We are a young company that builds handling cells for small forges and foundries, where loading by hoist and tongs is slow and hurts people.
We need a floor-mounted hydraulic robot arm with a gripping claw.

1. Lift, swing and set down 200 kg (cooled billets, castings, drums) at 2.5 m from the turning axis. It must also tilt the part from hanging to level out there.
2. Turn through at least 240° at 30°/s, and set a hanging part down within a 10 mm circle.
3. Grip parts 60 to 500 mm across, and hold at least twice the rated load on scaly steel.
4. If oil or power fails, or the cell's two-channel stop opens, arm and part stay where they are.
5. Parked upright, it passes our customers' doors: at most 3.4 m long, 1.35 m wide and 3.4 m high. Cranes there lift 4,500 kg.
6. Foundations are already cast, with twelve M24 studs at (±606, ±446), (±465, ±446) and (±606, ±302) mm round a 300 mm supply pit.
7. The cell gives oil at 207 bar and up to 90 L/min, and 24 V DC at 16 A. Our power unit is short of cooling, so the arm must shed 4 kW itself.
8. Other tools must fit in the claw's place, on a face to ISO 9409-1-160-6-M10.
9. Air is full of scale, grit and oil mist, at 5 to 40 °C. Expect 30 lifts an hour, two shifts, for five years.
10. A fitter with a hoist and hand tools must be able to change the turning drive, any main actuator or the claw with the arm still on its foundation.
11. Twelve arms a year, at a works cost below 90,000 euros. The first two must be working at customers within eight months.
12. The maker is a general machine builder. Foundries, forges, moulders, gear cutters, sheet-metal and machine shops, heat treaters and platers are all within a day's drive.

The designer's answer:

**What the joints must carry**

The hard case is 200 kg at full reach with the claw held level. I allow 300 kg for wrist and claw, and 600 kg for the forearm with its centre 0.95 m from the elbow. These are estimates until the first arm is weighed.

I choose links of 1,911 and 1,969 mm. With the lower arm leaned fully forward and the forearm level, the wrist is 2.78 m from the turning axis. It is then 2.2 m in front of the shoulder.

- Elbow: 500 kg × 9.81 × 1.97 m = 9.7 kNm. The forearm adds 5.6, and tilting claw and load to level adds 2.9, so it needs about 18 kNm.
- Shoulder: 10.8 kNm from the wrist, 6.9 from the forearm, 1.6 from the lower arm and 2.9 from the level claw make about 22 kNm.
- Duty: 30 × 16 × 250 × 5 = 600,000 lifts.

**Two links side by side**

A forearm held in a fork of the lower arm loads the elbow evenly, but the fork limits how far it folds. I set the links beside each other instead, with their middle planes 220 mm apart and 20 mm between their ribs. The price is a side moment from forearm, wrist and load of 1,100 kg × 9.81 × 0.22 m = 2.4 kNm, which the sum of the ribs' life has to include. Parked, the lower arm leans back and the forearm runs forward over it, so nearly 3.9 m of links fits in about 3 m.

Each link is a pair of 50 mm S355 ribs, cut by plasma and joined by tubes, webs and rolled shells. Cast links would look cleaner, but twelve a year don't repay patterns well over two metres long, and the first two arms can't wait for them. Only the four large covers over the joints are cast to shape, in A356 from sand moulds.

**Cylinders at shoulder and elbow**

A geared joint like the slew's would give 11 kNm at its peak, half of what the shoulder needs. A cylinder does it without gears. Its lever is shortest, 235 mm, just where the load is greatest, with the arm fully forward and the rod pulling. With a bore of 115 and a rod of 70, the ring area is 6,540 mm². At 207 bar that pulls 135 kN and gives 32 kNm, or 27 after 15% for friction. A bore of 100 on the same rod would leave 16.6 kNm and fail.

The elbow's cylinder pushes. Its bore of 90 gives 132 kN on a worst lever of 179 mm, so 20 kNm after friction against 18. A bore of 80 would leave 16.

Cost settles how they are built. Both barrels are 650 mm long, so one transfer pipe and one set of eyes serve both, and a post in the elbow's base shortens its stroke. Four tie rods clamp each barrel between base and head, so no weld holds pressure. The elbow's rods are preloaded to 230 kN against 132 kN of oil. The shoulder's have 400 kN against about 310: 215 from the oil when the piston meets the head, and 22 kNm / 0.235 m = 94 from the arm's weight. The eyes have PTFE-lined bearings, which need no grease in this grit.

**One-sided pivots**

A second cheek as tall as the first would stand where the shoulder cylinder comes down when the arm leans forward. I therefore hold a Ø140 pin in a 215 mm boss on the far side only. The arm's hub runs on it in two preloaded tapered roller bearings between lip seals. The elbow is built the same way on a Ø100 pin. The shoulder cylinder lies 183 mm outside the arm's middle plane, and that offset loads the nearer bearing to an estimated 430 kN of its 585 when the cylinder stalls. I accept that for the simpler turret.

**Turning on a sealed ring**

External teeth would collect scale, so the slewing ring has its teeth inside, under the neck. A 17-tooth pinion drives 93 teeth through a 20:1 gearbox. The motor's 120 Nm becomes 120 × 20 × 93/17 = 13 kNm, about 11 after losses and 8 continuously. With roughly 7,500 kgm² to turn at full reach, 8 kNm reaches 30°/s in half a second. Just past each end of the 270° range, a steel tube folds in a run-on and spares the arm.

Turning only ±135° lets the supply hoses twist inside an 80 mm centre post, so no rotary union is needed there. The ring's seats are milled after welding, since welding would warp them.

**Wrist and claw**

One cylinder on a lever can't swing 180°, so pitch uses a bought helical actuator of 3.6 kNm continuous against the 2.9 needed. Roll is a direct orbital motor of 400 Nm. With the claw level, that holds 200 kg whose centre lies 0.2 m off the roll axis. A crossed-roller bearing takes the load, and a rotary union carries oil through the spindle to the claw.

Both fingers swing on one pin. A second small cylinder on each finger, fed by the first, keeps its pads parallel. The gap runs from 610 mm to about 44. I estimate at least 6.3 kN at each finger. With a friction of 0.4 on serrated, hardened pads, 2 × 6.3 × 0.4 = 5 kN, against 1.96 kN of load.

**Oil, hoses and stopping**

Eight valves on two manifolds stand in the turret, beside a 5 kW cooler. The pivot pins are solid, so five bundles of hoses and leads arch over the roof. Four of them run on along the links under aluminium guards, where spring reels take up their slack. Inside the pivots they would be better protected, but each change would mean opening a bearing.

When the stop opens, a relay cuts the valves' supply. The slew and roll brakes close, and holding valves lock everything else. The shoulder's extending side takes 71 L/min at 15°/s, averaged over its stroke, and the slew 27, so the two can't both run at full speed on 90 L/min. Fully back, the shoulder alone would take 10,387 mm² × 0.153 m/s = 95 L/min, but its valve passes 80, so there it must slow to 12°/s.

**Putting it together**

Weldments are finished in their bores and painted first. The plinth goes over the studs, then come turret, slew drive, valves, lower arm, shoulder cylinder, elbow cylinder, forearm, wrist with claw, and last the covers. With the hoses unclamped and the roof off, the slew drive slides 20 mm out of mesh and lifts out with its pinion. With the arm held by the hoist, a main cylinder comes off with two pins. The claw comes off in one piece with six M10 screws.

**Check against the brief**

1. 200 kg at 2.5 m: met by calculation at 2.78 m on the estimated masses, with 27 kNm against 22 at the shoulder. The elbow has 20 against 18 at its weakest angle, which lies closer in; that thin margin is to be worked out again on weighed masses and tested. Tilting to level out there takes 85° of the 120° available, and 116° with the arm at its lowest. With the claw hanging at 2.5 m, the middle of the pads comes down to 0.68 m above the floor when open and 0.54 m when closed, so parts on the floor must lie closer in.
2. Turning: met, 270° at 30°/s. Placing: to be tested. Gear and spline play alone uses 4.7 of the 10 mm. The gearbox's own play must be added before release.
3. Gripping 60 to 500 mm: met, 44 to 610. Holding twice the load: estimated at 2.5 times, to be tested.
4. Staying put: provided for on every axis. Creep is to be tested.
5. Parked size: met, about 3.0 × 1.19 × 3.0 m. Mass: planned at 3,400 kg, though the pieces may add up to 3,800. Either is under 4,500.
6. Studs and pit: met in plan, with twelve 26 mm holes round a 300 mm opening. The nuts need 76 mm of stud above the floor, which must be asked.
7. Supply: met, with the speed limits named above and about 10.5 of the 16 A. Cooling: 5 kW by rating against 4, but for air of 40 °C that must be worked out from the maker's curve.
8. Tool face: met, six M10 on a 160 mm circle. The two oil couplings in its recess stand 16 mm proud of it. A tool with a solid middle therefore needs two headless G1/4 plugs, which take the couplings' place and sink below the recess's floor. They aren't in the model yet.
9. Grit: seals to be tested. Life: missed for the hardest use. If every lift swings 200 kg from full reach to fully back, a lower arm with a slot along its front chord would last about 160,000 cycles, not 600,000. In ordinary handling it would last over two million. I therefore leave its ribs solid, which adds about 115 kg. The shoulder encoder's lead comes out through a 12 mm hole at half the near rib's depth, where bending strains it least. Solid ribs last longer, but how much longer isn't known yet. A crack can drop arm and part, so before any ribs are cut, their life must be worked out for 600,000 such lifts. Whatever that sum still asks for isn't in the model. The forearm's ribs do have a slot, and need the same sum.
10. Service: met for the claw. Drive and actuators are laid out to come off with hand tools, which is to be tested on the first arm; a new gearbox needs its mesh set again. A folded crush tube is the exception, since the turret must come off to renew it.
11. Cost: not costed. Cut plate, sawn stock, shared cylinder parts and catalogue drives serve it. They also serve the eight months, which are still to be proved. Both must be worked out from quotes and delivery times before release.
12. Maker: the trades nearby cover the made parts, but a mill that bores pivots 1.97 m apart must be found.

The main pistons have no end cushions. Up to 0.1 m/s that is usual. With the arm going fully back at 15°/s, the shoulder's piston would arrive at 0.26 rad/s × 0.585 m = 0.15 m/s, so the controller must slow them to 0.1 before the ends. If it fails, the arm's whole mass strikes pins and tie rods. That blow must be worked out before release, and if they can't take it, the pistons need cushions.

design.py (build123d, millimetres) builds the pieces and their assembly, and ends with product, the parts list, where each made piece names the folder of its shop programs. Its other words: bodies: what moves as one, the first standing still; joins: how the copies of a body hold; joints: a tree, each at 0 in the pose drawn; loops: pins that close a linkage; couples: gears, screws, belts and cables; cables: drawn only; order: each copy with the way it comes from, and how far; show: about six seconds of the product at work; stands: false if it is held, hung or bolted down; mounted: what a wall, door or bench holds; yearly: how many are made in a year; spec: the ratings, loads, sizes and flows of such a product; drives: what moves each axis; tools: tool points with their payload; unit: two parts of one bought reducer or screw. Part 1 of 5:

FILE: design.py
"""Hydraulic robot arm with a two-finger claw: slew, shoulder, elbow, wrist pitch and wrist roll.

The arm points toward -x. Pairs are (x, z) in the side view. Each link's plates are drawn about that link's own axis.
"""
import math
from collections import namedtuple

from build123d import *


# ---------------------------------------------------------------- axes
SHOULDER = (-585, 730)
UPPER_LINK = (930, 1670)  # the elbow, from the shoulder
FORE_LINK = (-1960, -185)  # the wrist, from the elbow
ELBOW = (SHOULDER[0] + UPPER_LINK[0], SHOULDER[1] + UPPER_LINK[1])
WRIST = (ELBOW[0] + FORE_LINK[0], ELBOW[1] + FORE_LINK[1])
ARM_Y, FORE_Y, LIFT_Y = -105, 115, -288  # middle planes of lower arm, forearm and shoulder cylinder
HOUSE_PIN = (395, 1120)  # shoulder cylinder, in the turret
BEAK_PIN = (-380, 460)  # its rod, from the shoulder
BRACKET_PIN = (575, 1555)  # elbow cylinder, from the shoulder
FORE_PIN = (-1490, 235)  # its rod, from the elbow
CLAW_DROP = 405  # the fingers' pin, under the wrist
SLEW_RANGE, SHOULDER_RANGE, ELBOW_RANGE = (-135, 135), (-40, 36), (-5, 65)
PITCH_RANGE, ROLL_RANGE, FINGER_RANGE = (-60, 120), (-180, 180), (0, 32)

# ---------------------------------------------------------------- threads and fits
PITCH = {3: 0.5, 4: 0.7, 5: 0.8, 6: 1, 8: 1.25, 10: 1.5, 12: 1.75, 16: 2, 20: 2.5, 24: 3}
CLEARANCE = {3: 3.4, 4: 4.5, 5: 5.5, 6: 6.6, 8: 9, 10: 11, 12: 13.5, 16: 17.5, 20: 22, 24: 26}
CAP_HEAD = {3: 5.5, 4: 7, 5: 8.5, 6: 10, 8: 13, 10: 16, 12: 18, 20: 30}
HEX_KEY = {3: 2.5, 4: 3, 5: 4, 6: 5, 8: 6, 10: 8, 12: 10, 20: 17}
HEX_HEAD = {12: (18, 7.5), 20: (30, 12.5)}
HEX_NUT = {12: (18, 10.8), 16: (24, 14.8), 24: (36, 21.5)}  # ISO 4032: across flats, height
CAP, SUNK, HEX = "ISO4762", "ISO10642", "ISO4017"
G14, G38, G12, G34 = (13.2, 1.34), (16.7, 1.34), (21, 1.81), (26.4, 1.81)  # ISO 228 pipe threads: major diameter, pitch
RUN, PRESS, WELD_FIT, LEAD = 0.08, 0.1, 0.1, 1  # running play, interference, play of what is welded in, lead-in chamfer
UP, DOWN, NEAR, FAR, FRONT, BACK = (0, 0, 1), (0, 0, -1), (0, -1, 0), (0, 1, 0), (-1, 0, 0), (1, 0, 0)
SLIP, TIGHT = 0.03, 0.04  # play on a pilot or in a bearing's bore, interference of a bearing's seat
SCORE = (1, 0.3)  # width and depth of an engraved seam
THREAD_RELIEF = 5  # under a thin plate the thread starts so deep, which gives the screw a length to stretch over
CENTRE_HOLE = 3  # its depth, in pins that are turned on the tailstock
STANDING = (Align.CENTER, Align.CENTER, Align.MIN)
HANGING = (Align.CENTER, Align.CENTER, Align.MAX)

Via = namedtuple("Via", "x y")  # a point that an arc of an outline passes through
Screws = namedtuple("Screws", "kind d length seats")  # a pattern; each seat's z points out of the head
Spline = namedtuple("Spline", "count minor major slot tooth")  # ISO 14, sliding fit: the hub's slots are H11 and the shaft's teeth d10, each drawn at the middle of its band


# ---------------------------------------------------------------- drawing aids
def polar(centre, radius, angle):
    return (centre[0] + radius * math.cos(math.radians(angle)), centre[1] + radius * math.sin(math.radians(angle)))


def plus(a, b):
    return (a[0] + b[0], a[1] + b[1])


def turned_by(point, angle):
    return polar((0, 0), math.hypot(*point), math.degrees(math.atan2(point[1], point[0])) + angle)


def circle_of(radius, count, first=0):
    return [polar((0, 0), radius, first + 360 * k / count) for k in range(count)]


def arc(centre, radius, start, end):
    """Three points of an outline: an arc about centre, from one angle to another."""
    return [polar(centre, radius, start), Via(*polar(centre, radius, (start + end) / 2)), polar(centre, radius, end)]


def side(y):
    """The side view's plane at y. A sketch on it extrudes toward -y."""
    return Plane.XZ.offset(-y)


def at(point, y=0):
    return Pos(point[0], y, point[1])


def seat(point, out):
    return Location(Plane(point, x_dir=FAR if out[0] else BACK, z_dir=out))


def on_side(points, y, out):
    return [seat((x, y, z), out) for x, z in points]


def on_top(points, z, out=UP):
    return [seat((x, y, z), out) for x, y in points]


def on_end(points, x, out):
    return [seat((x, y, z), out) for y, z in points]


def outline(*points):
    """A face through points: (x, y) a corner, (x, y, r) a rounded corner, Via(x, y) the middle of an arc."""
    path = []
    for k, point in enumerate(points):
        if len(point) == 2:
            path.append(point)
            continue
        corner = Vector(*point[:2])
        a, b = ((Vector(*points[i % len(points)][:2]) - corner).normalized() for i in (k - 1, k + 1))
        half = math.radians(a.get_angle(b)) / 2
        leg, crown = point[2] / math.tan(half), corner + (a + b).normalized() * (point[2] / math.sin(half) - point[2])
        path += [tuple(corner + a * leg)[:2], Via(crown.X, crown.Y), tuple(corner + b * leg)[:2]]
    edges = []
    for k, point in enumerate(path):
        before, after = Vector(*path[k - 1]), path[(k + 1) % len(path)]
        if isinstance(point, Via):
            edges.append(Edge.make_three_point_arc(before, Vector(*point), Vector(*after)))
        elif not isinstance(after, Via) and math.dist(point, after) > 1e-6:
            edges.append(Edge.make_line(point, after))
    return Face(Wire(edges))


def inset(path, distance):
    """The corners of an open path, moved to its right."""
    normals = [Vector(b[1] - a[1], a[0] - b[0]).normalized() for a, b in zip(path, path[1:])]
    mitres = [(a + b) / (1 + a.dot(b)) for a, b in zip(normals[:1] + normals, normals + normals[-1:])]
    return [(p[0] + m.X * distance, p[1] + m.Y * distance) for p, m in zip(path, mitres)]


def folded(path, thickness, radius):
    """The section of a sheet that is bent along path and lies to its right; radius is the inner one."""
    right = inset(path, thickness)
    turns = [(b[0] - a[0]) * (c[1] - b[1]) < (b[1] - a[1]) * (c[0] - b[0]) for a, b, c in zip(path, path[1:], path[2:])]
    left = [(*p, radius + thickness * turn) for p, turn in zip(path[1:], turns)]
    back = [(*p, radius + thickness * (not turn)) for p, turn in zip(right[1:], turns)]
    return outline(path[0], *left, path[-1], right[-1], *back[::-1], right[0])


def sector(centre, inner, outer, start, end):
    return outline(*arc(centre, outer, start, end), *arc(centre, inner, end, start))


def crown(r, z, top):
    """Three points of a turned profile: a spherical cap from (r, z) to the axis."""
    radius = (r**2 + (top - z) ** 2) / (2 * (top - z))
    return [(r, z), Via(*polar((0, top - radius), radius, 90 - math.degrees(math.asin(r / radius)) / 2)), (0, top)]


def centred(z):
    """Two points of a turned profile: a centre hole of 60 degrees in the end face at z."""
    return [(CENTRE_HOLE * math.tan(math.radians(30)), z), (0, z - CENTRE_HOLE)]


def rounded(face, radius):
    return face.fillet_2d(radius, face.vertices())


def between(u0, u1, v0, v1, r=0):
    return outline(*[(u, v, r) if r else (u, v) for u, v in ((u0, v0), (u1, v0), (u1, v1), (u0, v1))])


# ---------------------------------------------------------------- features, used inside a builder
def cut_circles(d, *centres):
    with Locations(*centres):
        Circle(d / 2, mode=Mode.SUBTRACT)


def blend(sketch, radius, *corners):
    fillet([sketch.vertices().sort_by_distance(corner)[0] for corner in corners], radius)


def holes(seats, d, depth):
    with Locations(*seats):
        Cylinder(d / 2, depth, align=HANGING, mode=Mode.SUBTRACT)


def clear_for(screws, counterbore=0):
    """Clearance holes, countersunk for countersunk heads, and counterbored if the seat lies under the surface."""
    holes(screws.seats, CLEARANCE[screws.d], screws.length)
    with Locations(*screws.seats):
        if screws.kind == SUNK:
            Cone(screws.d / 4, 1.13 * screws.d, 0.88 * screws.d, align=HANGING, mode=Mode.SUBTRACT)
        if counterbore:
            Cylinder(CAP_HEAD[screws.d] / 2 + 1, counterbore, align=STANDING, mode=Mode.SUBTRACT)


def tap_for(screws, through=False):
    holes(screws.seats, screws.d, screws.length + (20 if through else math.ceil(3.5 * PITCH[screws.d])))


def relieve_for(screws, grip):
    """Opens the mouths of the tapped holes that lie behind so much grip."""
    holes(screws.seats, CLEARANCE[screws.d], grip + THREAD_RELIEF)


def threads_for(screws, grip, depth=None):
    """The tapped holes of a bought unit that these screws go into, behind so much grip."""
    ends = [[tuple((place * Pos(0, 0, -z)).position) for z in (grip, grip + depth if depth else screws.length + 3)] for place in screws.seats]
    return [{"male": False, "d": screws.d, "pitch": PITCH[screws.d], "from": a, "to": b} for a, b in ends]


def score(start, end, out):
    """A panel seam, engraved in a face that looks along out."""
    with Locations(Plane((Vector(start) + Vector(end)) / 2, x_dir=Vector(end) - Vector(start), z_dir=out)):
        Box(math.dist(start, end), *SCORE, align=HANGING, mode=Mode.SUBTRACT)


def ring_recess(place, inner, outer, depth):
    """A groove or seat between two radii."""
    with BuildSketch(Plane(place)) as sketch:
        Circle(outer)
        Circle(inner, mode=Mode.SUBTRACT)
    return sketch.sketch, -depth


def shaft(r, z0, z1):
    """The profile of a plain shaft with a ground lead-in at each end."""
    return [(0, z0), (r - 0.45, z0), (r, z0 + 2), (r, z1 - 2), (r - 0.45, z1), (0, z1)]


def spline(size, play=0):
    """The outline of a straight-sided spline to ISO 14: of the hub's hole, or with play, of the shaft."""
    count, minor, major = size[:3]
    half, top = (size.tooth if play else size.slot) / 2, major / 2 - 15 * play
    foot = math.sqrt((minor / 2 - play) ** 2 - half**2)
    tooth = [(foot, -half), (top, -half), (top, half), (foot, half)]
    turns = [360 * k / count for k in range(count)]
    return outline(*[p for turn in turns for p in (*[turned_by(corner, turn) for corner in tooth], Via(*polar((0, 0), minor / 2 - play, turn + 180 / count)))])


def spin(*profile):
    """Revolves (radius, z) points about the z axis."""
    revolve(Plane.XZ * outline(*profile), Axis.Z)


# ---------------------------------------------------------------- plain stock shapes
def ring(outer, inner, height):
    with BuildPart() as part:
        with BuildSketch():
            Circle(outer / 2)
            if inner:
                Circle(inner / 2, mode=Mode.SUBTRACT)
        extrude(amount=height)
    return part.part


def rolled_ring(outer, wall, height):
    """A strip rolled shut, with the root gap of its seam on -y."""
    gap = math.degrees(0.4 / outer)
    with BuildPart() as part:
        with BuildSketch():
            add(sector((0, 0), outer / 2 - wall, outer / 2, gap - 90, 270 - gap))
        extrude(amount=height)
    return part.part


def plate(face, plane, thickness):
    with BuildPart() as part:
        with BuildSketch(plane):
            add(face)
        extrude(amount=thickness)
    return part.part


def screw(screws):
    kind, d, length = screws[:3]
    with BuildPart() as part:
        if kind == SUNK:
            spin((0, 0), (1.12 * d, 0), (d / 2, -0.62 * d), (d / 2, -length), (0, -length))
        else:
            Cylinder(d / 2, length, align=HANGING)
        if kind == CAP:
            Cylinder(CAP_HEAD[d] / 2, d, align=STANDING)
        if kind == HEX:
            with BuildSketch():
                RegularPolygon(HEX_HEAD[d][0] / 2, 6, major_radius=False)
            extrude(amount=HEX_HEAD[d][1])
        else:
            with BuildSketch(Plane.XY.offset(d if kind == CAP else 0)):
                RegularPolygon(HEX_KEY[d] * (0.5 if kind == CAP else 0.4), 6, major_radius=False)
            extrude(amount=-0.45 * d, mode=Mode.SUBTRACT)
    return part.part


def nut(d):
    with BuildPart() as part:
        with BuildSketch():
            RegularPolygon(HEX_NUT[d][0] / 2, 6, major_radius=False)
            cut_circles(d, (0, 0))
        extrude(amount=HEX_NUT[d][1])
    return part.part


def elbow_fitting(thread, length, d, head, bore):
    """A swivel elbow; its thread points to -z and its hose tail to +x."""
    with BuildPart() as part:
        Cylinder(d / 2, head, align=STANDING)
        Cylinder(thread[0] / 2, length, align=HANGING)
        with Locations(seat((0, 0, head / 2), BACK)):
            Cylinder(bore / 2 + 2, d, align=STANDING)
            Cylinder(bore / 2, d, align=STANDING, mode=Mode.SUBTRACT)
        holes([Pos(0, 0, head / 2)], bore - 0.5, head / 2 + length)
    return part.part


def o_ring(bore, cord):
    with BuildPart() as part:
        Torus((bore + cord) / 2, cord / 2)
    return part.part


def fitting(thread, length, flats, head, bore, tail=0):
    """A screwed hose or cable fitting; its thread points to -z."""
    with BuildPart() as part:
        with BuildSketch():
            RegularPolygon(flats / 2, 6, major_radius=False)
        extrude(amount=head)
        Cylinder(thread[0] / 2, length, align=HANGING)
        if tail:
            Cylinder(bore / 2 + 2, head + tail, align=STANDING)
        Hole(bore / 2)
    return part.part


# ================================================================ base
FLOOR_L, FLOOR_W, FLOOR_T = 1510, 1191, 20
PLINTH_X, PLINTH_Y, FLANGE_TOP, WALL_TOP, PLINTH_TOP = 645, 485, 50, 135, 155
NOTCH_X, NOTCH_Y, NOTCH_STEP = 420, 265, 85  # the notched corners
PLINTH_WALL, CORNER_WALL, PLINTH_RING_T, SKIRT_T = 25, 10, 10, 8
NOTCH = [(NOTCH_X, PLINTH_Y), (NOTCH_X, PLINTH_Y - NOTCH_STEP), (PLINTH_X - NOTCH_STEP, NOTCH_Y), (PLINTH_X, NOTCH_Y)]
RECESS_L, RECESS_H, RECESS_DEEP, RECESS_SEAM, SEAM = 305, 44, 16, 183, (3, 1)
STUD_D, STUD_L, WASHER_T = 24, 102, 4  # the studs are anchors, cast into the foundation; they are drawn from the floor up
STUDS = [(sx * x, sy * y) for sx in (1, -1) for sy in (1, -1) for x, y in ((606, 446), (465, 446), (606, 302))]
DISC_D, DISC_SEAM, DISC_TOP, COVER_T = 820, 6, 236, 3
NECK_D, NECK_WALL, NECK_RIB, NECK_RIBS, HOOP_ANGLE = 550, 8, 12, (246, 270, 294, 318), 359.8
TURRET_FLOOR, TURRET_Z = 330, 355
POST_D, POST_BORE, POST_TOP = 90, 80, 400
SUPPLY_PORTS, SUPPLY_SOCKET, SOCKET_THREAD = [(-25, -32), (-25, 32)], (38, 0), (24, 1.5)
SUPPLY_HOLE, SUPPLY_PLATE_D, SUPPLY_PLATE_T = 140, 205, 15
SUPPLY_SCREWS = Screws(SUNK, 8, 30, on_top(circle_of(86, 4, 45), FLOOR_T - SUPPLY_PLATE_T, DOWN))
# Each half of the slewing ring lies in a recess that is milled after welding: its floor is the seat, and its wall centres the ring.
RING_SEAT, RING_PLAY = 1.5, 0.1
RING_FOOT, RING_OUTER, RING_RACE, RING_H, RING_BOLTS = PLINTH_TOP - RING_SEAT, 716, 644, 44.5, 36  # slewing ring 716 x 546 x 56
RING_TOP = RING_FOOT + 56
RACE_Z, TURNTABLE_Z, TURNTABLE_TOP = (RING_FOOT + RING_TOP) / 2, RING_TOP - RING_SEAT, DISC_TOP - COVER_T
PLINTH_SEAT, TURNTABLE_SEAT = (271, (RING_RACE + RING_PLAY) / 2 - 1), (318, (RING_OUTER + RING_PLAY) / 2)  # inner and outer radius
MODULE, RING_TEETH, PINION_TEETH, BACKLASH = 6, 93, 17, 0.1  # each wheel has this backlash: 2.7 mm in all at full reach
PINION_X = MODULE * (RING_TEETH - PINION_TEETH) / 2
PINION_Z, PINION_H, DRIVE_SPLINE = 158, 44, Spline(8, 42, 48, 8.05, 7.93)  # spline ISO 14 8 x 42 x 48
PINION_WASHER_D, PINION_WASHER_T = 60, 12  # sunk into the pinion
# All ring bolts are tightened from above, with the disc's two covers off
INNER_BOLT_R, OUTER_BOLT_R, BOLT_SINK, WRENCH_HOLE = 302.5, 345, 12.5, 28
INNER_RING_BOLTS = Screws(HEX, 12, 60, on_top(circle_of(INNER_BOLT_R, RING_BOLTS, 5), RING_FOOT + RING_H))
OUTER_RING_BOLTS = Screws(CAP, 12, 45, on_top(circle_of(OUTER_BOLT_R, RING_BOLTS, 5), TURNTABLE_TOP - BOLT_SINK))
PLINTH_CLAMPS, TURNTABLE_CLAMPS = circle_of(235, 6), circle_of(295, 6)  # holes that hold each plate while its seat is milled
COVER_AT = [Pos(), Rot(0, 0, 180)]
COVER_SCREWS = Screws(SUNK, 4, 12, on_top([polar((0, 0), 385, a) for a in (20, 90, 160)], DISC_TOP))
# 2 degrees past each end of the slew, a block under the turntable meets a crush tube on a block of the plinth. In a crash the tube folds and spares the arm
STOP_R, STOP_ARC, STOP_T = (364, 396), 16, 40
CRUSH_TUBE, CRUSH_L, CRUSH_R = (25, 20), 50, sum(STOP_R) / 2
CRUSH_ARC = math.degrees(math.atan(CRUSH_L / (CRUSH_R - CRUSH_TUBE[0] / 2)))
STOPS_AT = [Pos(0, 0, TURNTABLE_Z - STOP_T), *[Rot(0, 0, end + math.copysign(2 + CRUSH_ARC + STOP_ARC, end)) * Pos(0, 0, PLINTH_TOP) for end in SLEW_RANGE]]
CRUSH_TUBES_AT = [stop * Rot(0, 0, way * STOP_ARC / 2) * seat((CRUSH_R, 0, (TURNTABLE_Z - PLINTH_TOP) / 2), (0, way, 0)) for stop, way in zip(STOPS_AT[1:], (1, -1))]


def make_floor_plate():
    with BuildPart() as part:
        with BuildSketch():
            RectangleRounded(FLOOR_L, FLOOR_W, 6)
            cut_circles(300, (0, 0))  # supply pit
            cut_circles(CLEARANCE[STUD_D], *STUDS)
        extrude(amount=FLOOR_T)
    return part.part


def make_plinth_flange():
    with BuildPart() as part:
        with BuildSketch(Plane.XY.offset(FLOOR_T)):
            RectangleRounded(2 * PLINTH_X + 4, 2 * PLINTH_Y + 4, 4)
            cut_circles(CLEARANCE[STUD_D] + 2, *STUDS)
            cut_circles(SUPPLY_HOLE, (0, 0))
        extrude(amount=FLANGE_TOP - FLOOR_T)
        tap_for(SUPPLY_SCREWS)
    return part.part


def make_supply_plate():  # comes off into the pit with both hoses and the cable on it
    with BuildPart() as part:
        with BuildSketch(Plane.XY.offset(FLOOR_T - SUPPLY_PLATE_T)):
            Circle(SUPPLY_PLATE_D / 2)
            cut_circles(G34[0], *SUPPLY_PORTS)
            cut_circles(SOCKET_THREAD[0], SUPPLY_SOCKET)
        extrude(amount=SUPPLY_PLATE_T)
        clear_for(SUPPLY_SCREWS)
    return part.part


def plinth_wall(length):
    """Lies on its back, with the recess and its two seams on top."""
    height = WALL_TOP - FLANGE_TOP
    with BuildPart() as part:
        Box(length, height, PLINTH_WALL, align=HANGING)
        with BuildSketch():
            RectangleRounded(RECESS_L, RECESS_H, 16)
        extrude(amount=-RECESS_DEEP, mode=Mode.SUBTRACT)
        with Locations((-RECESS_SEAM, 0), (RECESS_SEAM, 0)):
            Box(SEAM[0], height, SEAM[1], align=HANGING, mode=Mode.SUBTRACT)
    return part.part


def make_long_wall():
    return plinth_wall(2 * (NOTCH_X - CORNER_WALL))


def make_short_wall():
    return plinth_wall(2 * (NOTCH_Y - CORNER_WALL))


def make_corner_wall():
    height = WALL_TOP - FLANGE_TOP
    return plate(folded(NOTCH, CORNER_WALL, 24), Plane.XY.offset(-height / 2), height)


def make_plinth_ring():
    return rolled_ring(670, PLINTH_RING_T, WALL_TOP - FLANGE_TOP)


def make_plinth_top():
    corner = [NOTCH[0], (*NOTCH[1], 24), (*NOTCH[2], 24), NOTCH[3]]
    with BuildPart() as part:
        with BuildSketch(Plane.XY.offset(WALL_TOP)):
            add(outline(*[(sx * x, sy * y, *r) for sx, sy in ((1, 1), (1, -1), (-1, -1), (-1, 1)) for x, y, *r in corner[::sx * sy]]))
            cut_circles(POST_D + WELD_FIT, (0, 0))
            cut_circles(CLEARANCE[6], *PLINTH_CLAMPS)
        extrude(amount=PLINTH_TOP - WALL_TOP)
        extrude(*ring_recess(Pos(0, 0, PLINTH_TOP), *PLINTH_SEAT, RING_SEAT), mode=Mode.SUBTRACT)
        tap_for(INNER_RING_BOLTS, through=True)
    return part.part


def make_disc_skirt():
    return rolled_ring(DISC_D, SKIRT_T, TURNTABLE_Z - DISC_SEAM - PLINTH_TOP)


def make_slew_stop():
    return plate(sector((0, 0), *STOP_R, -STOP_ARC / 2, STOP_ARC / 2), Plane.XY, STOP_T)


def make_crush_tube():
    return ring(*CRUSH_TUBE, CRUSH_L)


def make_centre_post():
    return ring(POST_D, POST_BORE, POST_TOP - WALL_TOP)


def make_stud():
    return ring(STUD_D, 0, STUD_L)


def make_stud_washer():  # ISO 7089 M24
    return ring(44, 25, WASHER_T)


def involute_wheel(teeth, root, tip, backlash, phase=0):
    """The outline of a spur wheel of 20 degrees, with a tooth on +x turned by phase."""
    pitch = MODULE * teeth / 2
    base = pitch * math.cos(math.radians(20))
    roll = lambda r: math.tan(math.acos(min(base / r, 1))) - math.acos(min(base / r, 1))
    half = lambda r: math.degrees((math.pi * MODULE - 2 * backlash) / (4 * pitch) + roll(pitch) - roll(r))
    foot, points = max(root, base), []
    for middle in (phase + 360 * k / teeth for k in range(teeth)):
        for way in (-1, 1):
            spot = lambda r: polar((0, 0), r, middle + way * half(r))
            flank = [spot(foot), Via(*spot((foot + pitch) / 2)), spot(pitch), Via(*spot((pitch + tip) / 2)), spot(tip)]
            points += ([(*spot(root), 3.2)] * (root < foot) + flank)[::-way]
    return outline(*points)


def make_toothed_ring():
    pitch, race, top = MODULE * RING_TEETH / 2, RING_RACE / 2, RING_FOOT + RING_H
    with BuildPart() as part:
        spin((pitch - 10, RING_FOOT), (race - 1, RING_FOOT), (race - 1, RACE_Z - 8), (race + 7, RACE_Z), (race - 1, RACE_Z + 8), (race - 1, top), (pitch - 10, top))
        with BuildSketch(Plane.XY.offset(RING_FOOT)):
            add(involute_wheel(RING_TEETH, pitch - 0.8 * MODULE, pitch + 1.25 * MODULE, -BACKLASH))
        extrude(amount=RING_H, mode=Mode.SUBTRACT)
        clear_for(INNER_RING_BOLTS)
    return part.part


def make_outer_ring():
    race, low = RING_RACE / 2 - 0.9, RING_TOP - RING_H
    with BuildPart() as part:
        spin((race, low), (RING_OUTER / 2, low), (RING_OUTER / 2, RING_TOP), (race, RING_TOP), (race, RACE_Z + 8), (race + 8, RACE_Z), (race, RACE_Z - 8))
        tap_for(OUTER_RING_BOLTS, through=True)
    return part.part


def make_pinion():
    pitch = MODULE * PINION_TEETH / 2
    with BuildPart() as part:
        with BuildSketch():
            add(involute_wheel(PINION_TEETH, pitch - 1.25 * MODULE, pitch + MODULE, BACKLASH))
            add(spline(DRIVE_SPLINE), mode=Mode.SUBTRACT)
        extrude(amount=PINION_H)
        holes(on_top([(0, 0)], 0, DOWN), PINION_WASHER_D + 2, PINION_WASHER_T)
    return part.part


PINION_SCREW = Screws(SUNK, 12, 35, on_top([(0, 0)], PINION_Z, DOWN))


def make_pinion_washer():
    with BuildPart() as part:
        with BuildSketch(Plane.XY.offset(PINION_Z)):
            Circle(PINION_WASHER_D / 2)
        extrude(amount=PINION_WASHER_T)
        clear_for(PINION_SCREW)
    return part.part


GEARBOX_TOP, GEARBOX_FLANGE, MOTOR_TOP, SLEW_RATIO = 560, 20, 800, 20
MOTOR_SHAFT, MOTOR_KEY = 25, (8, 15.8)
# The gearbox slides on its wide bolt holes until the mesh is set
GEARBOX_HOLE, OUT_OF_MESH, GEARBOX_BOLT_R, GEARBOX_BOLT_HOLE = 120, 20, 92, 16
GEARBOX_BOLTS = Screws(CAP, 12, 45, on_top(circle_of(GEARBOX_BOLT_R, 8, 22.5), TURRET_Z + GEARBOX_FLANGE + 2.5))
GEARBOX_WASHERS = [place * Pos(0, 0, -2.5) for place in GEARBOX_BOLTS.seats]
FIT_D, FIT_L, FIT_THREAD, FIT_THREAD_L, FIT_HEAD = 12, 30, 10, 16, (18, 9, 6)  # shoulder screw ISO 7379 12 x 30; its head's diameter, height and key
FITTED_BOLTS = on_top(circle_of(GEARBOX_BOLT_R, 2, 90), TURRET_Z + GEARBOX_FLANGE)
MOTOR_BOLTS = Screws(CAP, 12, 35, on_top([(0, 62), (0, -62)], GEARBOX_TOP + 15))


def make_slew_gearbox():
    nose, top = PINION_Z + PINION_H + 4, TURRET_Z + GEARBOX_FLANGE
    with BuildPart() as part:
        spin((25.05, nose), (34, nose), (34, TURRET_Z), (106, TURRET_Z), (106, top), (78, top), (78, GEARBOX_TOP), (20, GEARBOX_TOP), (20, 420.1), (30.05, 420.1), (30.05, 379.9), (25.05, 379.9))
        holes(GEARBOX_WASHERS, GEARBOX_BOLT_HOLE, GEARBOX_FLANGE)
        holes(FITTED_BOLTS, FIT_D, GEARBOX_FLANGE)
        tap_for(MOTOR_BOLTS)
    return part.part


def make_fitted_bolt():  # its ground shoulder is f9
    d, height, flats = FIT_HEAD
    r, tip = FIT_D / 2 - 0.02, -FIT_L - FIT_THREAD_L
    with BuildPart() as part:
        spin((0, height), (d / 2, height), (d / 2, 0), (r, 0), (r, 0.5 - FIT_L), (r - 0.5, -FIT_L), (FIT_THREAD / 2, -FIT_L), (FIT_THREAD / 2, tip), (0, tip))
        with BuildSketch(Plane.XY.offset(height)):
            RegularPolygon(flats / 2, 6, major_radius=False)
        extrude(amount=-height / 2, mode=Mode.SUBTRACT)
    return part.part


def make_slew_shaft():  # the gearbox's splined output
    shoulder = PINION_Z + PINION_H
    with BuildPart() as part:
        spin((0, shoulder), (25, shoulder), (25, 380), (30, 380), (30, 400), (0, 400))
        with BuildSketch(Plane.XY.offset(shoulder)):
            add(spline(DRIVE_SPLINE, 0.02))
        extrude(amount=PINION_WASHER_T + 0.5 - PINION_H)
        tap_for(PINION_SCREW)
    return part.part


def key(z, length, play):
    """The DIN 6885 key of a 25 mm motor shaft, or its keyway."""
    with BuildSketch(Plane.XY.offset(z)) as sketch:
        add(between(play - MOTOR_KEY[0] / 2, MOTOR_KEY[0] / 2 - play, 0, MOTOR_KEY[1] - 15 * play))
    return sketch.sketch, length


def make_sun_shaft():  # the gearbox's input
    with BuildPart() as part:
        spin((0, 400.1), (30, 400.1), (30, 420), (19.95, 420), (19.95, GEARBOX_TOP - 1), (MOTOR_SHAFT / 2, GEARBOX_TOP - 1), (MOTOR_SHAFT / 2, GEARBOX_TOP - 40), (0, GEARBOX_TOP - 40))
        extrude(*key(GEARBOX_TOP - 40, 40, 0), mode=Mode.SUBTRACT)
    return part.part


def make_slew_rotor():
    r, end = MOTOR_SHAFT / 2 - 0.01, GEARBOX_TOP - 36
    with BuildPart() as part:
        spin((0, end), (r, end), (r, GEARBOX_TOP), (15, GEARBOX_TOP), (15, MOTOR_TOP - 70), (32, MOTOR_TOP - 70), (32, MOTOR_TOP - 40), (0, MOTOR_TOP - 40))
        extrude(*key(end + 3, 28, 0.02))
    return part.part


def make_slew_motor():  # orbital motor on its brake
    with BuildPart() as part:
        spin((15.05, GEARBOX_TOP), (76, GEARBOX_TOP), (76, GEARBOX_TOP + 15), (50, GEARBOX_TOP + 15), (50, GEARBOX_TOP + 85), (45, GEARBOX_TOP + 90), (45, MOTOR_TOP), (0, MOTOR_TOP),
             (0, MOTOR_TOP - 39.9), (32.05, MOTOR_TOP - 39.9), (32.05, MOTOR_TOP - 70.1), (15.05, MOTOR_TOP - 70.1))
        with Locations((48, 0, MOTOR_TOP - 100)):
            Box(24, 60, 70)
        clear_for(MOTOR_BOLTS)
    return part.part


SLEW_SCALE_Z, HEAD_SIZE = 372, (56, 30, 48)
HEAD_SCREWS = Screws(CAP, 5, 55, on_top([(-20, 0), (20, 0)], HEAD_SIZE[2] - 6))
SLEW_HEAD_AT = Pos(0, -76, TURRET_Z)
NIPPLE_THREAD = 8
MESH_NIPPLE = (60, -245)  # under the near pod's lid; a pipe takes its grease to the pinion


def make_slew_scale():
    return ring(120, POST_D, 16)


def make_read_head():
    with BuildPart() as part:
        Box(*HEAD_SIZE, align=STANDING)
        clear_for(HEAD_SCREWS, 6)
    return part.part


def moved(place, screws):
    return screws._replace(seats=[place * s for s in screws.seats])


# ================================================================ turret
NEAR_Y, FAR_Y, SIDE_T, INNER_T = -215, 195, 15, 20
NOSE_X, NOSE_R, DECK_Z, DECK_T, HORN_Z = -870, 200, 555, 10, 600
DRUM_R, CRADLE_R, CRADLE_T, CRADLE_HEEL, WALL_Z, BAND_T = 285, 298, 50, 20, 995, 8
CHEEK_Y, RIM_Y, RIM_W, CONE_Y = 215, 240, 50, 265
HOUSE_X, HOUSE_END, HOUSE_T, GABLE_Y, GABLE_SEAM, SKIRT_SEAM = 80, 545, 10, -450, 937, 450
OVERHANG, OVERHANG_T = [(GABLE_Y, 790), (-350, 690), (NEAR_Y, 690)], 6  # (y, z) under the cylinder housing
TRUNNION_Y, TRUNNION_T, NOTCH_Z, SHELF_T = 2 * LIFT_Y - NEAR_Y, 20, 875, 12
DOUBLER = [(300, TURRET_Z), (300, 600), (190, 880), (130, 880), (115, DECK_Z - DECK_T, 25)]  # its outline in the housing
FRONT_SEAM = 115  # x of the upright seam on each side of the housing
ROOF = [(40, 1098), (225, 1265), (405, 1265), (605, 1058)]
ROOF_Y, ROOF_T, ROOF_R, ROOF_OPEN = (-520, 240), 10, 24, 495
STRAP_W, STRAP_T, STRAP_Y = 70, 6, (GABLE_Y + SIDE_T / 2, FAR_Y - SIDE_T / 2)
MIDDLE_Y = (NEAR_Y + FAR_Y) / 2
POD_X, POD_OUT, POD_T, POD_SHELL_T, POD_LID_T = (-295, 385), 188, 6, 4, 5
POD = [(0, DECK_Z), (28, DECK_Z), (POD_OUT - 3, 402), (POD_OUT - 3, TURRET_Z)]  # (out from the side, z)
BOX_HALF, BOX_T, BOX_TOP = 143, 5, 1000
BOX_BACK = [(852, BOX_TOP - BOX_T), (852, 703), (660, 400), (HOUSE_END, 400)]
BEZEL_Z, BEZEL_X, BEZEL_T, SCREEN_Z, SCREEN = (590, 937), 772, 3, 828, (256, 190)
HOSE_D, HOSE_PITCH, HOSE_X = 42, 47, 685
HOSE_SLOT_X, HOSE_SLOT_W, LID_GAP = 678, 58, 1  # the bundles pass the box's top aslant
SIDE_VENT, FRONT_VENT, VENT_T, VENT_RECESS, VENT_SLOT = (-240, 72, 590, 970), (-195, -5, 562, 888), 8, 3, 6
PEDESTAL, PEDESTAL_HALF, CLAMP_TOP, CLAMP_T = [(278, 1265), (378, 1265), (340, 1375), (278, 1375)], 143, 1455, 18
CLAMP_X, CUSHION_T = 309, CLAMP_TOP - CLAMP_T - HOSE_D - PEDESTAL[2][1]
PIN_D, PIN_CAP_D, PIN_CAP_T = 50, 75, 10
NOSE_CENTRE = (NOSE_X + NOSE_R, TURRET_FLOOR + NOSE_R)
CHEEK_END = math.degrees(math.asin((WALL_Z - SHOULDER[1]) / DRUM_R))  # where the round cheek meets the wall's top
RIDGE_Z = ROOF[1][1] - ROOF_T

DECK_SCREWS = Screws(SUNK, 6, 20, on_top([(x, y) for x in (-270, 40) for y in (NEAR_Y + SIDE_T / 2, -10)], DECK_Z))
ROOF_SCREWS = Screws(SUNK, 6, 30, on_top([(x, y) for x in (265, 365) for y in STRAP_Y], ROOF[1][1] + STRAP_T))
GABLE_POINTS = [(108, 960), (517, 960), (108, 1095), (245, 1222), (517, 1085)]
GABLE_COVER_T = 3
GABLE_SCREWS = Screws(CAP, 6, 16, on_side(GABLE_POINTS, GABLE_Y - GABLE_COVER_T, NEAR) + on_side(GABLE_POINTS, FAR_Y + GABLE_COVER_T, FAR))
BOX_SCREWS = Screws(SUNK, 5, 16, [s for way, out in ((-1, NEAR), (1, FAR)) for s in on_side([(HOUSE_END + 12, z) for z in (440, 960)], MIDDLE_Y + way * BOX_HALF, out)])
SCREEN_SCREWS = Screws(SUNK, 5, 16, on_end([(MIDDLE_Y + y, SCREEN_Z + z) for y in (-119, 119) for z in (-86, 86)], BOX_BACK[0][0] + BEZEL_T + 8, BACK))
CLAMP_SCREWS = Screws(SUNK, 8, 100, on_top([(CLAMP_X, MIDDLE_Y + y) for y in (-123, 123)], CLAMP_TOP))
PEDESTAL_SCREWS = Screws(CAP, 8, 25, on_top([(325, MIDDLE_Y + y) for y in (-80, 80)], RIDGE_Z, DOWN))
MANIFOLD_AT = [Pos(HOUSE_END - HOUSE_T, MIDDLE_Y, z) for z in (520, 770)]
WALL_WINDOWS = [(440, 44), (645, 44), (910, 90)]  # z and height: for the supply cable, the valves' leads and the hoses
WINDOW_HALF, TRIM_T = 122, 2
MANIFOLD_SCREWS = Screws(CAP, 10, 25, on_end([(-55, 0), (55, 0)], HOUSE_T, BACK))
BOARD_SIZE, BOARD_T, BOARD_LIFT = (160, 100), 2, 15
BOARD_HOLES = [(0, 34)] + [(x, y) for x in (-75, 75) for y in (-45, 45)]  # one behind the row of terminals
BOARD_SUPPLY, BOARD_BUS, COIL_TERMINALS = (-60, -36), (50, -36), [16 * k - 56 for k in range(8)]
BOARD_AT = [seat((HOUSE_END + BOARD_LIFT, MIDDLE_Y, z), BACK) * Rot(0, 0, turn) for z, turn in ((560, 0), (730, 180))]  # their terminals face each other
BOARD_SCREWS = Screws(CAP, 3, 25, on_top(BOARD_HOLES, BOARD_T))
RELAY_AT = seat((HOUSE_END, MIDDLE_Y, 830), BACK)
RELAY_SCREWS = Screws(CAP, 4, 12, on_top([(-58, 0), (58, 0)], 4))
FUSES_AT = seat((HOUSE_END, 80, 820), BACK) * Rot(0, 0, 90)
FUSE_SCREWS = RELAY_SCREWS._replace(seats=on_top([(-30, 0), (30, 0)], 4))
# The fan draws air in at the side vent and through the core. Behind the core it turns through a window into the housing, and leaves by the front vent.
COOLER_AT = seat((sum(SIDE_VENT[:2]) / 2, 144, sum(SIDE_VENT[2:]) / 2), FAR)
COOLER_CORE, COOLER_FRAME, COOLER_POST_D, AIR_WINDOW = (250, 280, 63), (272, 340, 50), 20, (35, 160, 590, 910)
COOLER_SCREWS = Screws(CAP, 6, 16, on_top([(x, y) for x in (-118, 118) for y in (-155, 155)], 4))
GRIP_SENSOR_AT, GRIP_SENSOR = seat((300, NEAR_Y + SIDE_T, 1000), FAR), (80, 60, 55)
GRIP_SENSOR_SCREWS = COOLER_SCREWS._replace(seats=on_top([(0, -42), (0, 42)], 4))


def vent_screws(vent):
    u0, u1, v0, v1 = vent
    return [(u, v) for u in (u0 + 9, u1 - 9) for v in (v0 + 9, v1 - 9)]


SIDE_VENT_SCREWS = Screws(SUNK, 5, 16, on_side(vent_screws(SIDE_VENT), FAR_Y + VENT_T, FAR))
FRONT_VENT_SCREWS = Screws(SUNK, 5, 16, on_end(vent_screws(FRONT_VENT), HOUSE_X - VENT_T, FRONT))


def vent_window(vent, corner):
    return between(vent[0] + 18, vent[1] - 18, vent[2] + 18, vent[3] - 18, corner)


def gable_top(x0, x1, gap=1):
    """The top of a gable from x1 forward to x0: it carries the ridge, and stays under the slopes."""
    a, b, c, d = inset(ROOF, ROOF_T)
    slope = lambda p, q, x: p[1] + (q[1] - p[1]) * (x - p[0]) / (q[0] - p[0]) - gap
    return [(x1, slope(c, d, x1)), (c[0] - gap, c[1], ROOF_R + 2), (b[0] + gap, b[1], ROOF_R + 2), (x0, slope(a, b, x0))]


def nose():
    """From the front of the floor round to the upright front face."""
    return arc(NOSE_CENTRE, NOSE_R, 270, 180)


def cradle(z):
    """The hollow that the shoulder drum turns in, from the front face at z to the deck."""
    angle = lambda height: math.degrees(math.asin((SHOULDER[1] - height) / CRADLE_R))
    return arc(SHOULDER, CRADLE_R, 180 + angle(z), 360 - angle(DECK_Z - DECK_T))


def make_turntable():
    with BuildPart() as part:
        with BuildSketch(Plane.XY.offset(TURNTABLE_Z)):
            Circle(DISC_D / 2)
            cut_circles(NECK_D - 2 * NECK_WALL, (0, 0))
            cut_circles(WRENCH_HOLE, *circle_of(INNER_BOLT_R, 2, 90))
            cut_circles(CLEARANCE[6], *TURNTABLE_CLAMPS)
        extrude(amount=TURNTABLE_TOP - TURNTABLE_Z)
        extrude(*ring_recess(seat((0, 0, TURNTABLE_Z), DOWN), *TURNTABLE_SEAT, RING_SEAT), mode=Mode.SUBTRACT)
        clear_for(OUTER_RING_BOLTS, BOLT_SINK)
        for place in COVER_AT:
            tap_for(moved(place, COVER_SCREWS))
    return part.part


def make_disc_cover():
    """Half of the disc's smooth top, over the ring bolts' heads."""
    with BuildPart() as part:
        with BuildSketch(Plane.XY.offset(TURNTABLE_TOP)):
            add(sector((0, 0), NECK_D / 2 + 8, DISC_D / 2, 0.05, 179.95))
        extrude(amount=COVER_T)
        clear_for(COVER_SCREWS)
    return part.part


def make_neck():
    return rolled_ring(NECK_D, NECK_WALL, TURRET_FLOOR - TURNTABLE_TOP)


def make_neck_rib():
    with BuildPart() as part:
        with BuildSketch(Plane.XZ):
            with Locations(((NECK_D + NECK_RIB) / 2, 0)):
                Circle(NECK_RIB / 2 - 0.05)
        revolve(axis=Axis.Z, revolution_arc=HOOP_ANGLE)
    return part.part


def make_turret_floor():
    wing = [(POD_X[0], 0), (POD_X[0], POD[-1][0] + 2), (POD_X[1], POD[-1][0] + 2), (POD_X[1], 0)]
    with BuildPart() as part:
        with BuildSketch(Plane.XY.offset(TURRET_FLOOR)):
            add(outline((NOSE_CENTRE[0], NEAR_Y), *[(x, NEAR_Y - y) for x, y in wing], (HOUSE_END, NEAR_Y),
                        (HOUSE_END, FAR_Y), *[(x, FAR_Y + y) for x, y in wing[::-1]], (NOSE_CENTRE[0], FAR_Y)))
            cut_circles(POST_D + 14, (0, 0))
            cut_circles(GEARBOX_HOLE, (PINION_X - OUT_OF_MESH, 0))
        extrude(amount=TURRET_Z - TURRET_FLOOR)
        tap_for(moved(Pos(PINION_X, 0), GEARBOX_BOLTS), through=True)
        for d, depth in ((FIT_D, FIT_L + 2), (FIT_THREAD, FIT_L + FIT_THREAD_L)):
            holes([Pos(PINION_X, 0) * place for place in FITTED_BOLTS], d, depth)
        tap_for(moved(SLEW_HEAD_AT, HEAD_SCREWS))
        holes(on_top([MESH_NIPPLE], TURRET_Z), NIPPLE_THREAD, TURRET_Z - TURRET_FLOOR)
    return part.part


def make_near_side():
    x0, x1 = HOUSE_X + HOUSE_T, HOUSE_END - HOUSE_T
    with BuildPart() as part:
        with BuildSketch(side(NEAR_Y + SIDE_T)):
            add(outline((NOSE_CENTRE[0], TURRET_Z), *nose(), (NOSE_X, HORN_Z), *cradle(HORN_Z), (x0, DECK_Z - DECK_T), *gable_top(x0, x1)[::-1], (x1, TURRET_Z)))
            cut_circles(PIN_D, HOUSE_PIN)
        extrude(amount=SIDE_T)
        tap_for(DECK_SCREWS)
        tap_for(moved(GRIP_SENSOR_AT, GRIP_SENSOR_SCREWS), through=True)
        score((POD_X[1], NEAR_Y, SKIRT_SEAM), (x1, NEAR_Y, SKIRT_SEAM), NEAR)
        score((FRONT_SEAM, NEAR_Y, DECK_Z), (FRONT_SEAM, NEAR_Y, OVERHANG[2][1]), NEAR)
    return part.part


def cradle_plate(*front):
    """One of four thick plates under the shoulder drum, coped where the floor's edge enters it."""
    (x, z), corner = cradle(HORN_Z)[-1], (NOSE_CENTRE[0], TURRET_Z)
    with BuildPart() as part:
        with BuildSketch(side(0)):
            add(outline(corner, *front, (x + CRADLE_HEEL, z), (x + CRADLE_HEEL, TURRET_Z)))
            cut_circles(12, corner)
        extrude(amount=CRADLE_T)
    return part.part


def make_cradle_horn():
    return cradle_plate(*nose(), (NOSE_X, HORN_Z), *cradle(HORN_Z))


def make_cradle_sill():
    """The floor of one of the two slots in the cradle."""
    top, end = 410, cradle(HORN_Z)[-1]
    front = 180 + math.degrees(math.asin((NOSE_CENTRE[1] - top) / NOSE_R))
    rear = 360 - math.degrees(math.asin((SHOULDER[1] - end[1]) / CRADLE_R))
    return cradle_plate(*arc(NOSE_CENTRE, NOSE_R, 270, front), (SHOULDER[0] - 40, top), *arc(SHOULDER, CRADLE_R, 270, rear))


def make_side_doubler():
    """Leads the shoulder cylinder's force round the near side's corner into the cradle. It is welded all round, and ground flush under the deck."""
    x, z = cradle(HORN_Z)[-1]
    return plate(outline((x + CRADLE_HEEL, z), (x + CRADLE_HEEL, TURRET_Z), *DOUBLER), side(NEAR_Y + SIDE_T + CRADLE_T), CRADLE_T)


def cheek_front():
    return [(NOSE_CENTRE[0], TURRET_Z), *nose(), *arc(SHOULDER, DRUM_R, 180, CHEEK_END)]


def make_inner_wall():
    with BuildPart() as part:
        with BuildSketch(side(INNER_T)):
            add(outline(*cheek_front(), (HOUSE_X, WALL_Z), (HOUSE_X, 500), (-120, 500, 40), (-120, TURRET_Z)))  # arch over the slew centre
            cut_circles(SHOULDER_PIVOT.boss + WELD_FIT, SHOULDER)
        extrude(amount=INNER_T)
    return part.part

def make_far_side():
    x0, x1 = HOUSE_X, HOUSE_END - HOUSE_T
    with BuildPart() as part:
        with BuildSketch(side(FAR_Y)):
            add(outline(*cheek_front(), (x0, WALL_Z), *gable_top(x0, x1)[::-1], (x1, TURRET_Z)))
            add(vent_window(SIDE_VENT, 8), mode=Mode.SUBTRACT)
            add(between(130, 360, 385, 530, 25), mode=Mode.SUBTRACT)  # behind the pod, to reach the lower valves
            cut_circles(SHOULDER_PIVOT.boss + 1, SHOULDER)
            cut_circles(PIN_D + 2, HOUSE_PIN)
        extrude(amount=SIDE_T)
        for screws in (ROOF_SCREWS, GABLE_SCREWS, SIDE_VENT_SCREWS):
            tap_for(screws, through=screws is not ROOF_SCREWS)
        relieve_for(GABLE_SCREWS, GABLE_COVER_T)
        score((POD_X[1], FAR_Y, SKIRT_SEAM), (x1, FAR_Y, SKIRT_SEAM), FAR)
        score((FRONT_SEAM, FAR_Y, DECK_Z), (FRONT_SEAM, FAR_Y, GABLE_SEAM), FAR)
    return part.part


def make_cheek_band():
    section = outline(*nose(), *arc(SHOULDER, DRUM_R, 180, CHEEK_END), *arc(SHOULDER, DRUM_R - BAND_T, CHEEK_END, 180), *arc(NOSE_CENTRE, NOSE_R - BAND_T, 180, 270))
    return plate(section, side(FAR_Y - SIDE_T), FAR_Y - SIDE_T - INNER_T)


def make_wall_top():
    return plate(between(polar(SHOULDER, DRUM_R, CHEEK_END)[0], HOUSE_X, INNER_T, FAR_Y - SIDE_T), Plane.XY.offset(WALL_Z - BAND_T), BAND_T)


def cheek_outline(less):
    end = polar(SHOULDER, DRUM_R - less, -20)
    return outline(*arc(NOSE_CENTRE, NOSE_R - less, 270, 180), *arc(SHOULDER, DRUM_R - less, 180, -20), (end[0], TURRET_FLOOR + less, 12))


def make_cheek_plate():
    with BuildPart() as part:
        with BuildSketch(side(CHEEK_Y)):
            add(cheek_outline(0))
            cut_circles(SHOULDER_PIVOT.boss + WELD_FIT, SHOULDER)
        extrude(amount=CHEEK_Y - FAR_Y)
    return part.part


def make_cheek_rim():
    with BuildPart() as part:
        with BuildSketch(side(RIM_Y)):
            add(cheek_outline(0))
            add(cheek_outline(RIM_W), mode=Mode.SUBTRACT)
        extrude(amount=RIM_Y - CHEEK_Y)
    return part.part


def make_deck_ledge():
    with BuildPart() as part:
        with BuildSketch(Plane.YZ.offset(-300)):
            add(between(-20, 0, DECK_Z - DECK_T - 25, DECK_Z - DECK_T))
        extrude(amount=370)
        tap_for(DECK_SCREWS, through=True)
    return part.part


def make_deck():
    with BuildPart() as part:
        with BuildSketch(Plane.XY.offset(DECK_Z - DECK_T)):
            add(between(cradle(HORN_Z)[-1][0] + 8, HOUSE_X - 1, NEAR_Y, -1))
        extrude(amount=DECK_T)
        clear_for(DECK_SCREWS)
    return part.part


def make_front_wall():
    top, low, far = gable_top(HOUSE_X, HOUSE_END, 2)[-1][1], DECK_Z - DECK_T, FAR_Y - SIDE_T
    with BuildPart() as part:
        with BuildSketch(Plane.YZ.offset(HOUSE_X)):
            add(outline((far, low), (far, top), (NEAR_Y, top), (NEAR_Y, NOTCH_Z), (TRUNNION_Y, NOTCH_Z), (TRUNNION_Y, top), (GABLE_Y, top), *OVERHANG, (NEAR_Y, low)))
            add(vent_window(FRONT_VENT, 25), mode=Mode.SUBTRACT)
            add(between(*AIR_WINDOW, 15), mode=Mode.SUBTRACT)  # for the cooler's air, hose and lead
        extrude(amount=HOUSE_T)
        tap_for(FRONT_VENT_SCREWS, through=True)
    return part.part


def make_rear_wall():
    top = gable_top(HOUSE_X, HOUSE_END, 2)[0][1]
    with BuildPart() as part:
        with BuildSketch(Plane.YZ.offset(HOUSE_END - HOUSE_T)):
            add(outline((FAR_Y, TURRET_Z), (FAR_Y, top), (GABLE_Y, top), *OVERHANG, (NEAR_Y, TURRET_Z)))
            for z, height in WALL_WINDOWS:
                add(between(MIDDLE_Y - WINDOW_HALF, MIDDLE_Y + WINDOW_HALF, z - height / 2, z + height / 2, 15), mode=Mode.SUBTRACT)
        extrude(amount=HOUSE_T)
        for place in MANIFOLD_AT:
            clear_for(moved(place, MANIFOLD_SCREWS))
        for place in BOARD_AT:
            tap_for(moved(place, BOARD_SCREWS), through=True)
        tap_for(moved(RELAY_AT, RELAY_SCREWS), through=True)
        tap_for(moved(FUSES_AT, FUSE_SCREWS), through=True)
        for z, near in ((SKIRT_SEAM, NEAR_Y), (GABLE_SEAM, GABLE_Y)):
            for y0, y1 in ((near, MIDDLE_Y - BOX_HALF), (MIDDLE_Y + BOX_HALF, FAR_Y)):
                score((HOUSE_END, y0, z), (HOUSE_END, y1, z), BACK)
    return part.part


def window_trim(width, height):  # lines a window of the front or rear wall
    with BuildPart() as part:
        with BuildSketch():
            RectangleRounded(width, height, 15)
            RectangleRounded(width - 2 * TRIM_T, height - 2 * TRIM_T, 15 - TRIM_T, mode=Mode.SUBTRACT)
        extrude(amount=-HOUSE_T)
    return part.part


def round_trim(d):
    return ring(d, d - 2 * TRIM_T, HOUSE_T)


def make_overhang_floor():
    path = [(GABLE_Y + 6, OVERHANG[0][1] - 6), *OVERHANG[1:]]
    return plate(folded(path[::-1], OVERHANG_T, 14), Plane.YZ.offset(HOUSE_X + HOUSE_T), HOUSE_END - HOUSE_X - 2 * HOUSE_T)


def make_near_gable():
    x0, x1, low = HOUSE_X + HOUSE_T, HOUSE_END - HOUSE_T, OVERHANG[0][1] - 1
    with BuildPart() as part:
        with BuildSketch(side(GABLE_Y + SIDE_T)):
            add(outline((x0, low), (x1, low), *gable_top(x0, x1)))
            cut_circles(PIN_D + 2, HOUSE_PIN)
        extrude(amount=SIDE_T)
        tap_for(ROOF_SCREWS)
        tap_for(GABLE_SCREWS, through=True)
        relieve_for(GABLE_SCREWS, GABLE_COVER_T)
        score((FRONT_SEAM, GABLE_Y, low), (FRONT_SEAM, GABLE_Y, GABLE_SEAM), NEAR)
    return part.part


def make_trunnion_wall():
    x0, x1 = HOUSE_X + HOUSE_T, HOUSE_END - HOUSE_T
    with BuildPart() as part:
        with BuildSketch(side(TRUNNION_Y)):
            add(outline((x0, NOTCH_Z), (x1, NOTCH_Z), *gable_top(x0, x1)))
            cut_circles(PIN_D, HOUSE_PIN)
        extrude(amount=TRUNNION_T)
    return part.part


def make_trunnion_shelf():
    """The floor of the cylinder's tunnel. It takes the trunnion wall's half of the cylinder's force to the near side in its own plane."""
    return plate(between(HOUSE_X + HOUSE_T, HOUSE_END - HOUSE_T, TRUNNION_Y - TRUNNION_T - 12, NEAR_Y), Plane.XY.offset(NOTCH_Z - SHELF_T), SHELF_T)


def make_gable_cover():
    with BuildPart() as part:
        with BuildSketch(side(GABLE_Y)):
            add(outline((HOUSE_X + 2, GABLE_SEAM), (HOUSE_END - 2, GABLE_SEAM), *[(x, z - 2, *r) for x, z, *r in gable_top(HOUSE_X + 2, HOUSE_END - 2)]))
            cut_circles(PIN_D + 2, HOUSE_PIN)
            cut_circles(CLEARANCE[GABLE_SCREWS.d], *GABLE_POINTS)
        extrude(amount=GABLE_COVER_T)
    return part.part


def make_roof():
    slope = Vector(ROOF[3][0] - ROOF[2][0], ROOF[3][1] - ROOF[2][1]).normalized()
    end = Vector(*ROOF[2]) + slope * ((ROOF_OPEN - ROOF[2][0]) / slope.X)
    square = Vector(-slope.Y, slope.X) * 200
    with BuildPart() as part:
        with BuildSketch(side(ROOF_Y[1])):
            add(folded(ROOF, ROOF_T, ROOF_R))
        extrude(amount=ROOF_Y[1] - ROOF_Y[0])
        with BuildSketch(side(NEAR_Y)):  # the opening over the cylinder
            add(outline(tuple(end + square)[:2], (0, 1400), (0, 1000), tuple(end - square)[:2]))
        extrude(amount=NEAR_Y - TRUNNION_Y, mode=Mode.SUBTRACT)
        holes(ROOF_SCREWS.seats, CLEARANCE[8], 20)
        clear_for(PEDESTAL_SCREWS)
    return part.part


def make_roof_strap():
    with BuildPart() as part:
        with BuildSketch(side(STRAP_Y[0] + STRAP_W / 2)):
            add(folded(inset(ROOF, -STRAP_T), STRAP_T, ROOF_R + ROOF_T))
        extrude(amount=STRAP_W)
        clear_for(ROOF_SCREWS)
    return part.part


def make_pedestal():
    with BuildPart() as part:
        with BuildSketch(side(MIDDLE_Y + PEDESTAL_HALF)):
            add(outline(*PEDESTAL))
        extrude(amount=2 * PEDESTAL_HALF)
        tap_for(PEDESTAL_SCREWS)
        tap_for(CLAMP_SCREWS)
    return part.part


def make_bridge_clamp():
    y0, y1, low = MIDDLE_Y - PEDESTAL_HALF, MIDDLE_Y + PEDESTAL_HALF, PEDESTAL[2][1]
    with BuildPart() as part:
        with BuildSketch(Plane.YZ.offset(PEDESTAL[3][0] + 1)):
            add(between(y0, y1, low, CLAMP_TOP, 2))
            add(between(y0 + 28, y1 - 28, low - 20, CLAMP_TOP - CLAMP_T, 10), mode=Mode.SUBTRACT)
        extrude(amount=60)
        clear_for(CLAMP_SCREWS)
    return part.part


def make_hose_cushion():  # presses the bundles up against the bridge; drawn as squeezed
    with BuildPart() as part:
        Box(30, 2 * PEDESTAL_HALF - 60, CUSHION_T, align=STANDING)
    return part.part


# The pods are drawn about the middle of their length, with y pointing out from the turret's side.
POD_L = POD_X[1] - POD_X[0]
POD_AT = [Pos(sum(POD_X) / 2, FAR_Y, 0), Pos(sum(POD_X) / 2, NEAR_Y, 0) * Rot(0, 0, 180)]
POD_SLOPE = math.dist(POD[1], POD[2])
POD_FACE = Location(Plane((0, (POD[1][0] + POD[2][0]) / 2, (POD[1][1] + POD[2][1]) / 2), x_dir=BACK, z_dir=(0, POD[1][1] - POD[2][1], POD[2][0] - POD[1][0])))
POD_SCREWS = Screws(SUNK, 4, 10, on_top([(x, y) for x in (22 - POD_L / 2, POD_L / 2 - 22) for y in (-65, 65)], POD_LID_T))


def make_pod_shell():
    with BuildPart() as part:
        with BuildSketch(Plane.YZ.offset(POD_T - POD_L / 2)):
            add(folded(POD, POD_SHELL_T, 8))
        extrude(amount=POD_L - 2 * POD_T)
        with BuildSketch(Plane(POD_FACE)):
            RectangleRounded(POD_L - 90, POD_SLOPE - 80, 15)  # service opening
        extrude(amount=-POD_SHELL_T, mode=Mode.SUBTRACT)
        holes(moved(POD_FACE, POD_SCREWS).seats, POD_SCREWS.d, 12)
    return part.part


def make_pod_end():
    return plate(outline(POD[0], (*POD[1], 12), (*POD[2], 12), POD[3], (0, TURRET_Z)), Plane.YZ.offset(-POD_T / 2), POD_T)


def make_pod_lid():
    with BuildPart() as part:
        with BuildSketch():
            RectangleRounded(POD_L - 6, POD_SLOPE - 8, 3)
        extrude(amount=POD_LID_T)
        clear_for(POD_SCREWS)
    return part.part


def grille(vent):
    """A framed panel of slats, lying on its back."""
    width, height = vent[1] - vent[0], vent[3] - vent[2]
    with BuildPart() as part:
        Box(width, height, VENT_T, align=STANDING)
        with BuildSketch(Plane.XY.offset(VENT_T)):
            RectangleRounded(width - 36, height - 36, 6.5)
        extrude(amount=-VENT_RECESS, mode=Mode.SUBTRACT)
        with BuildSketch():
            with GridLocations(0, 14, 1, (height - 44) // 14):
                SlotOverall(width - 46, VENT_SLOT)
        extrude(amount=VENT_T, mode=Mode.SUBTRACT)
        clear_for(Screws(SUNK, 5, 16, on_top(vent_screws((-width / 2, width / 2, -height / 2, height / 2)), VENT_T)))
    return part.part


def make_side_vent():
    return grille(SIDE_VENT)


def make_front_vent():
    return grille(FRONT_VENT)


def make_oil_cooler():
    """The core lies behind z = 0. In front stands the fan, in a frame that fills the side's window."""
    (width, height, depth), (frame_w, frame_h, frame_d) = COOLER_CORE, COOLER_FRAME
    with BuildPart() as part:
        with BuildSketch():
            Rectangle(width, height)
            with GridLocations(16, 0, 14, 1):
                Rectangle(11, height - 60, mode=Mode.SUBTRACT)
        extrude(amount=-depth)
        with BuildSketch():
            RectangleRounded(frame_w, frame_h, 8)
        extrude(amount=frame_d)
        with BuildSketch(Plane.XY.offset(4)):
            RectangleRounded(frame_w - 4, frame_h - 4, 6)
            Circle(118, mode=Mode.SUBTRACT)
        extrude(amount=frame_d, mode=Mode.SUBTRACT)
        with BuildSketch():
            for k in range(7):
                add(sector((0, 0), 40, 114, 360 * k / 7, 360 * k / 7 + 46))
        extrude(amount=frame_d, mode=Mode.SUBTRACT)
        clear_for(COOLER_SCREWS)
    return part.part


def make_cooler_post():
    with BuildPart() as part:
        add(standoff(COOLER_AT.position.Y - INNER_T, COOLER_POST_D))
        holes([Pos()], CLEARANCE[COOLER_SCREWS.d], THREAD_RELIEF)
    return part.part


def make_grip_sensor():
    with BuildPart() as part:
        Box(GRIP_SENSOR[0], 100, 4, align=STANDING)
        Box(*GRIP_SENSOR, align=STANDING)
        clear_for(GRIP_SENSOR_SCREWS)
    return part.part
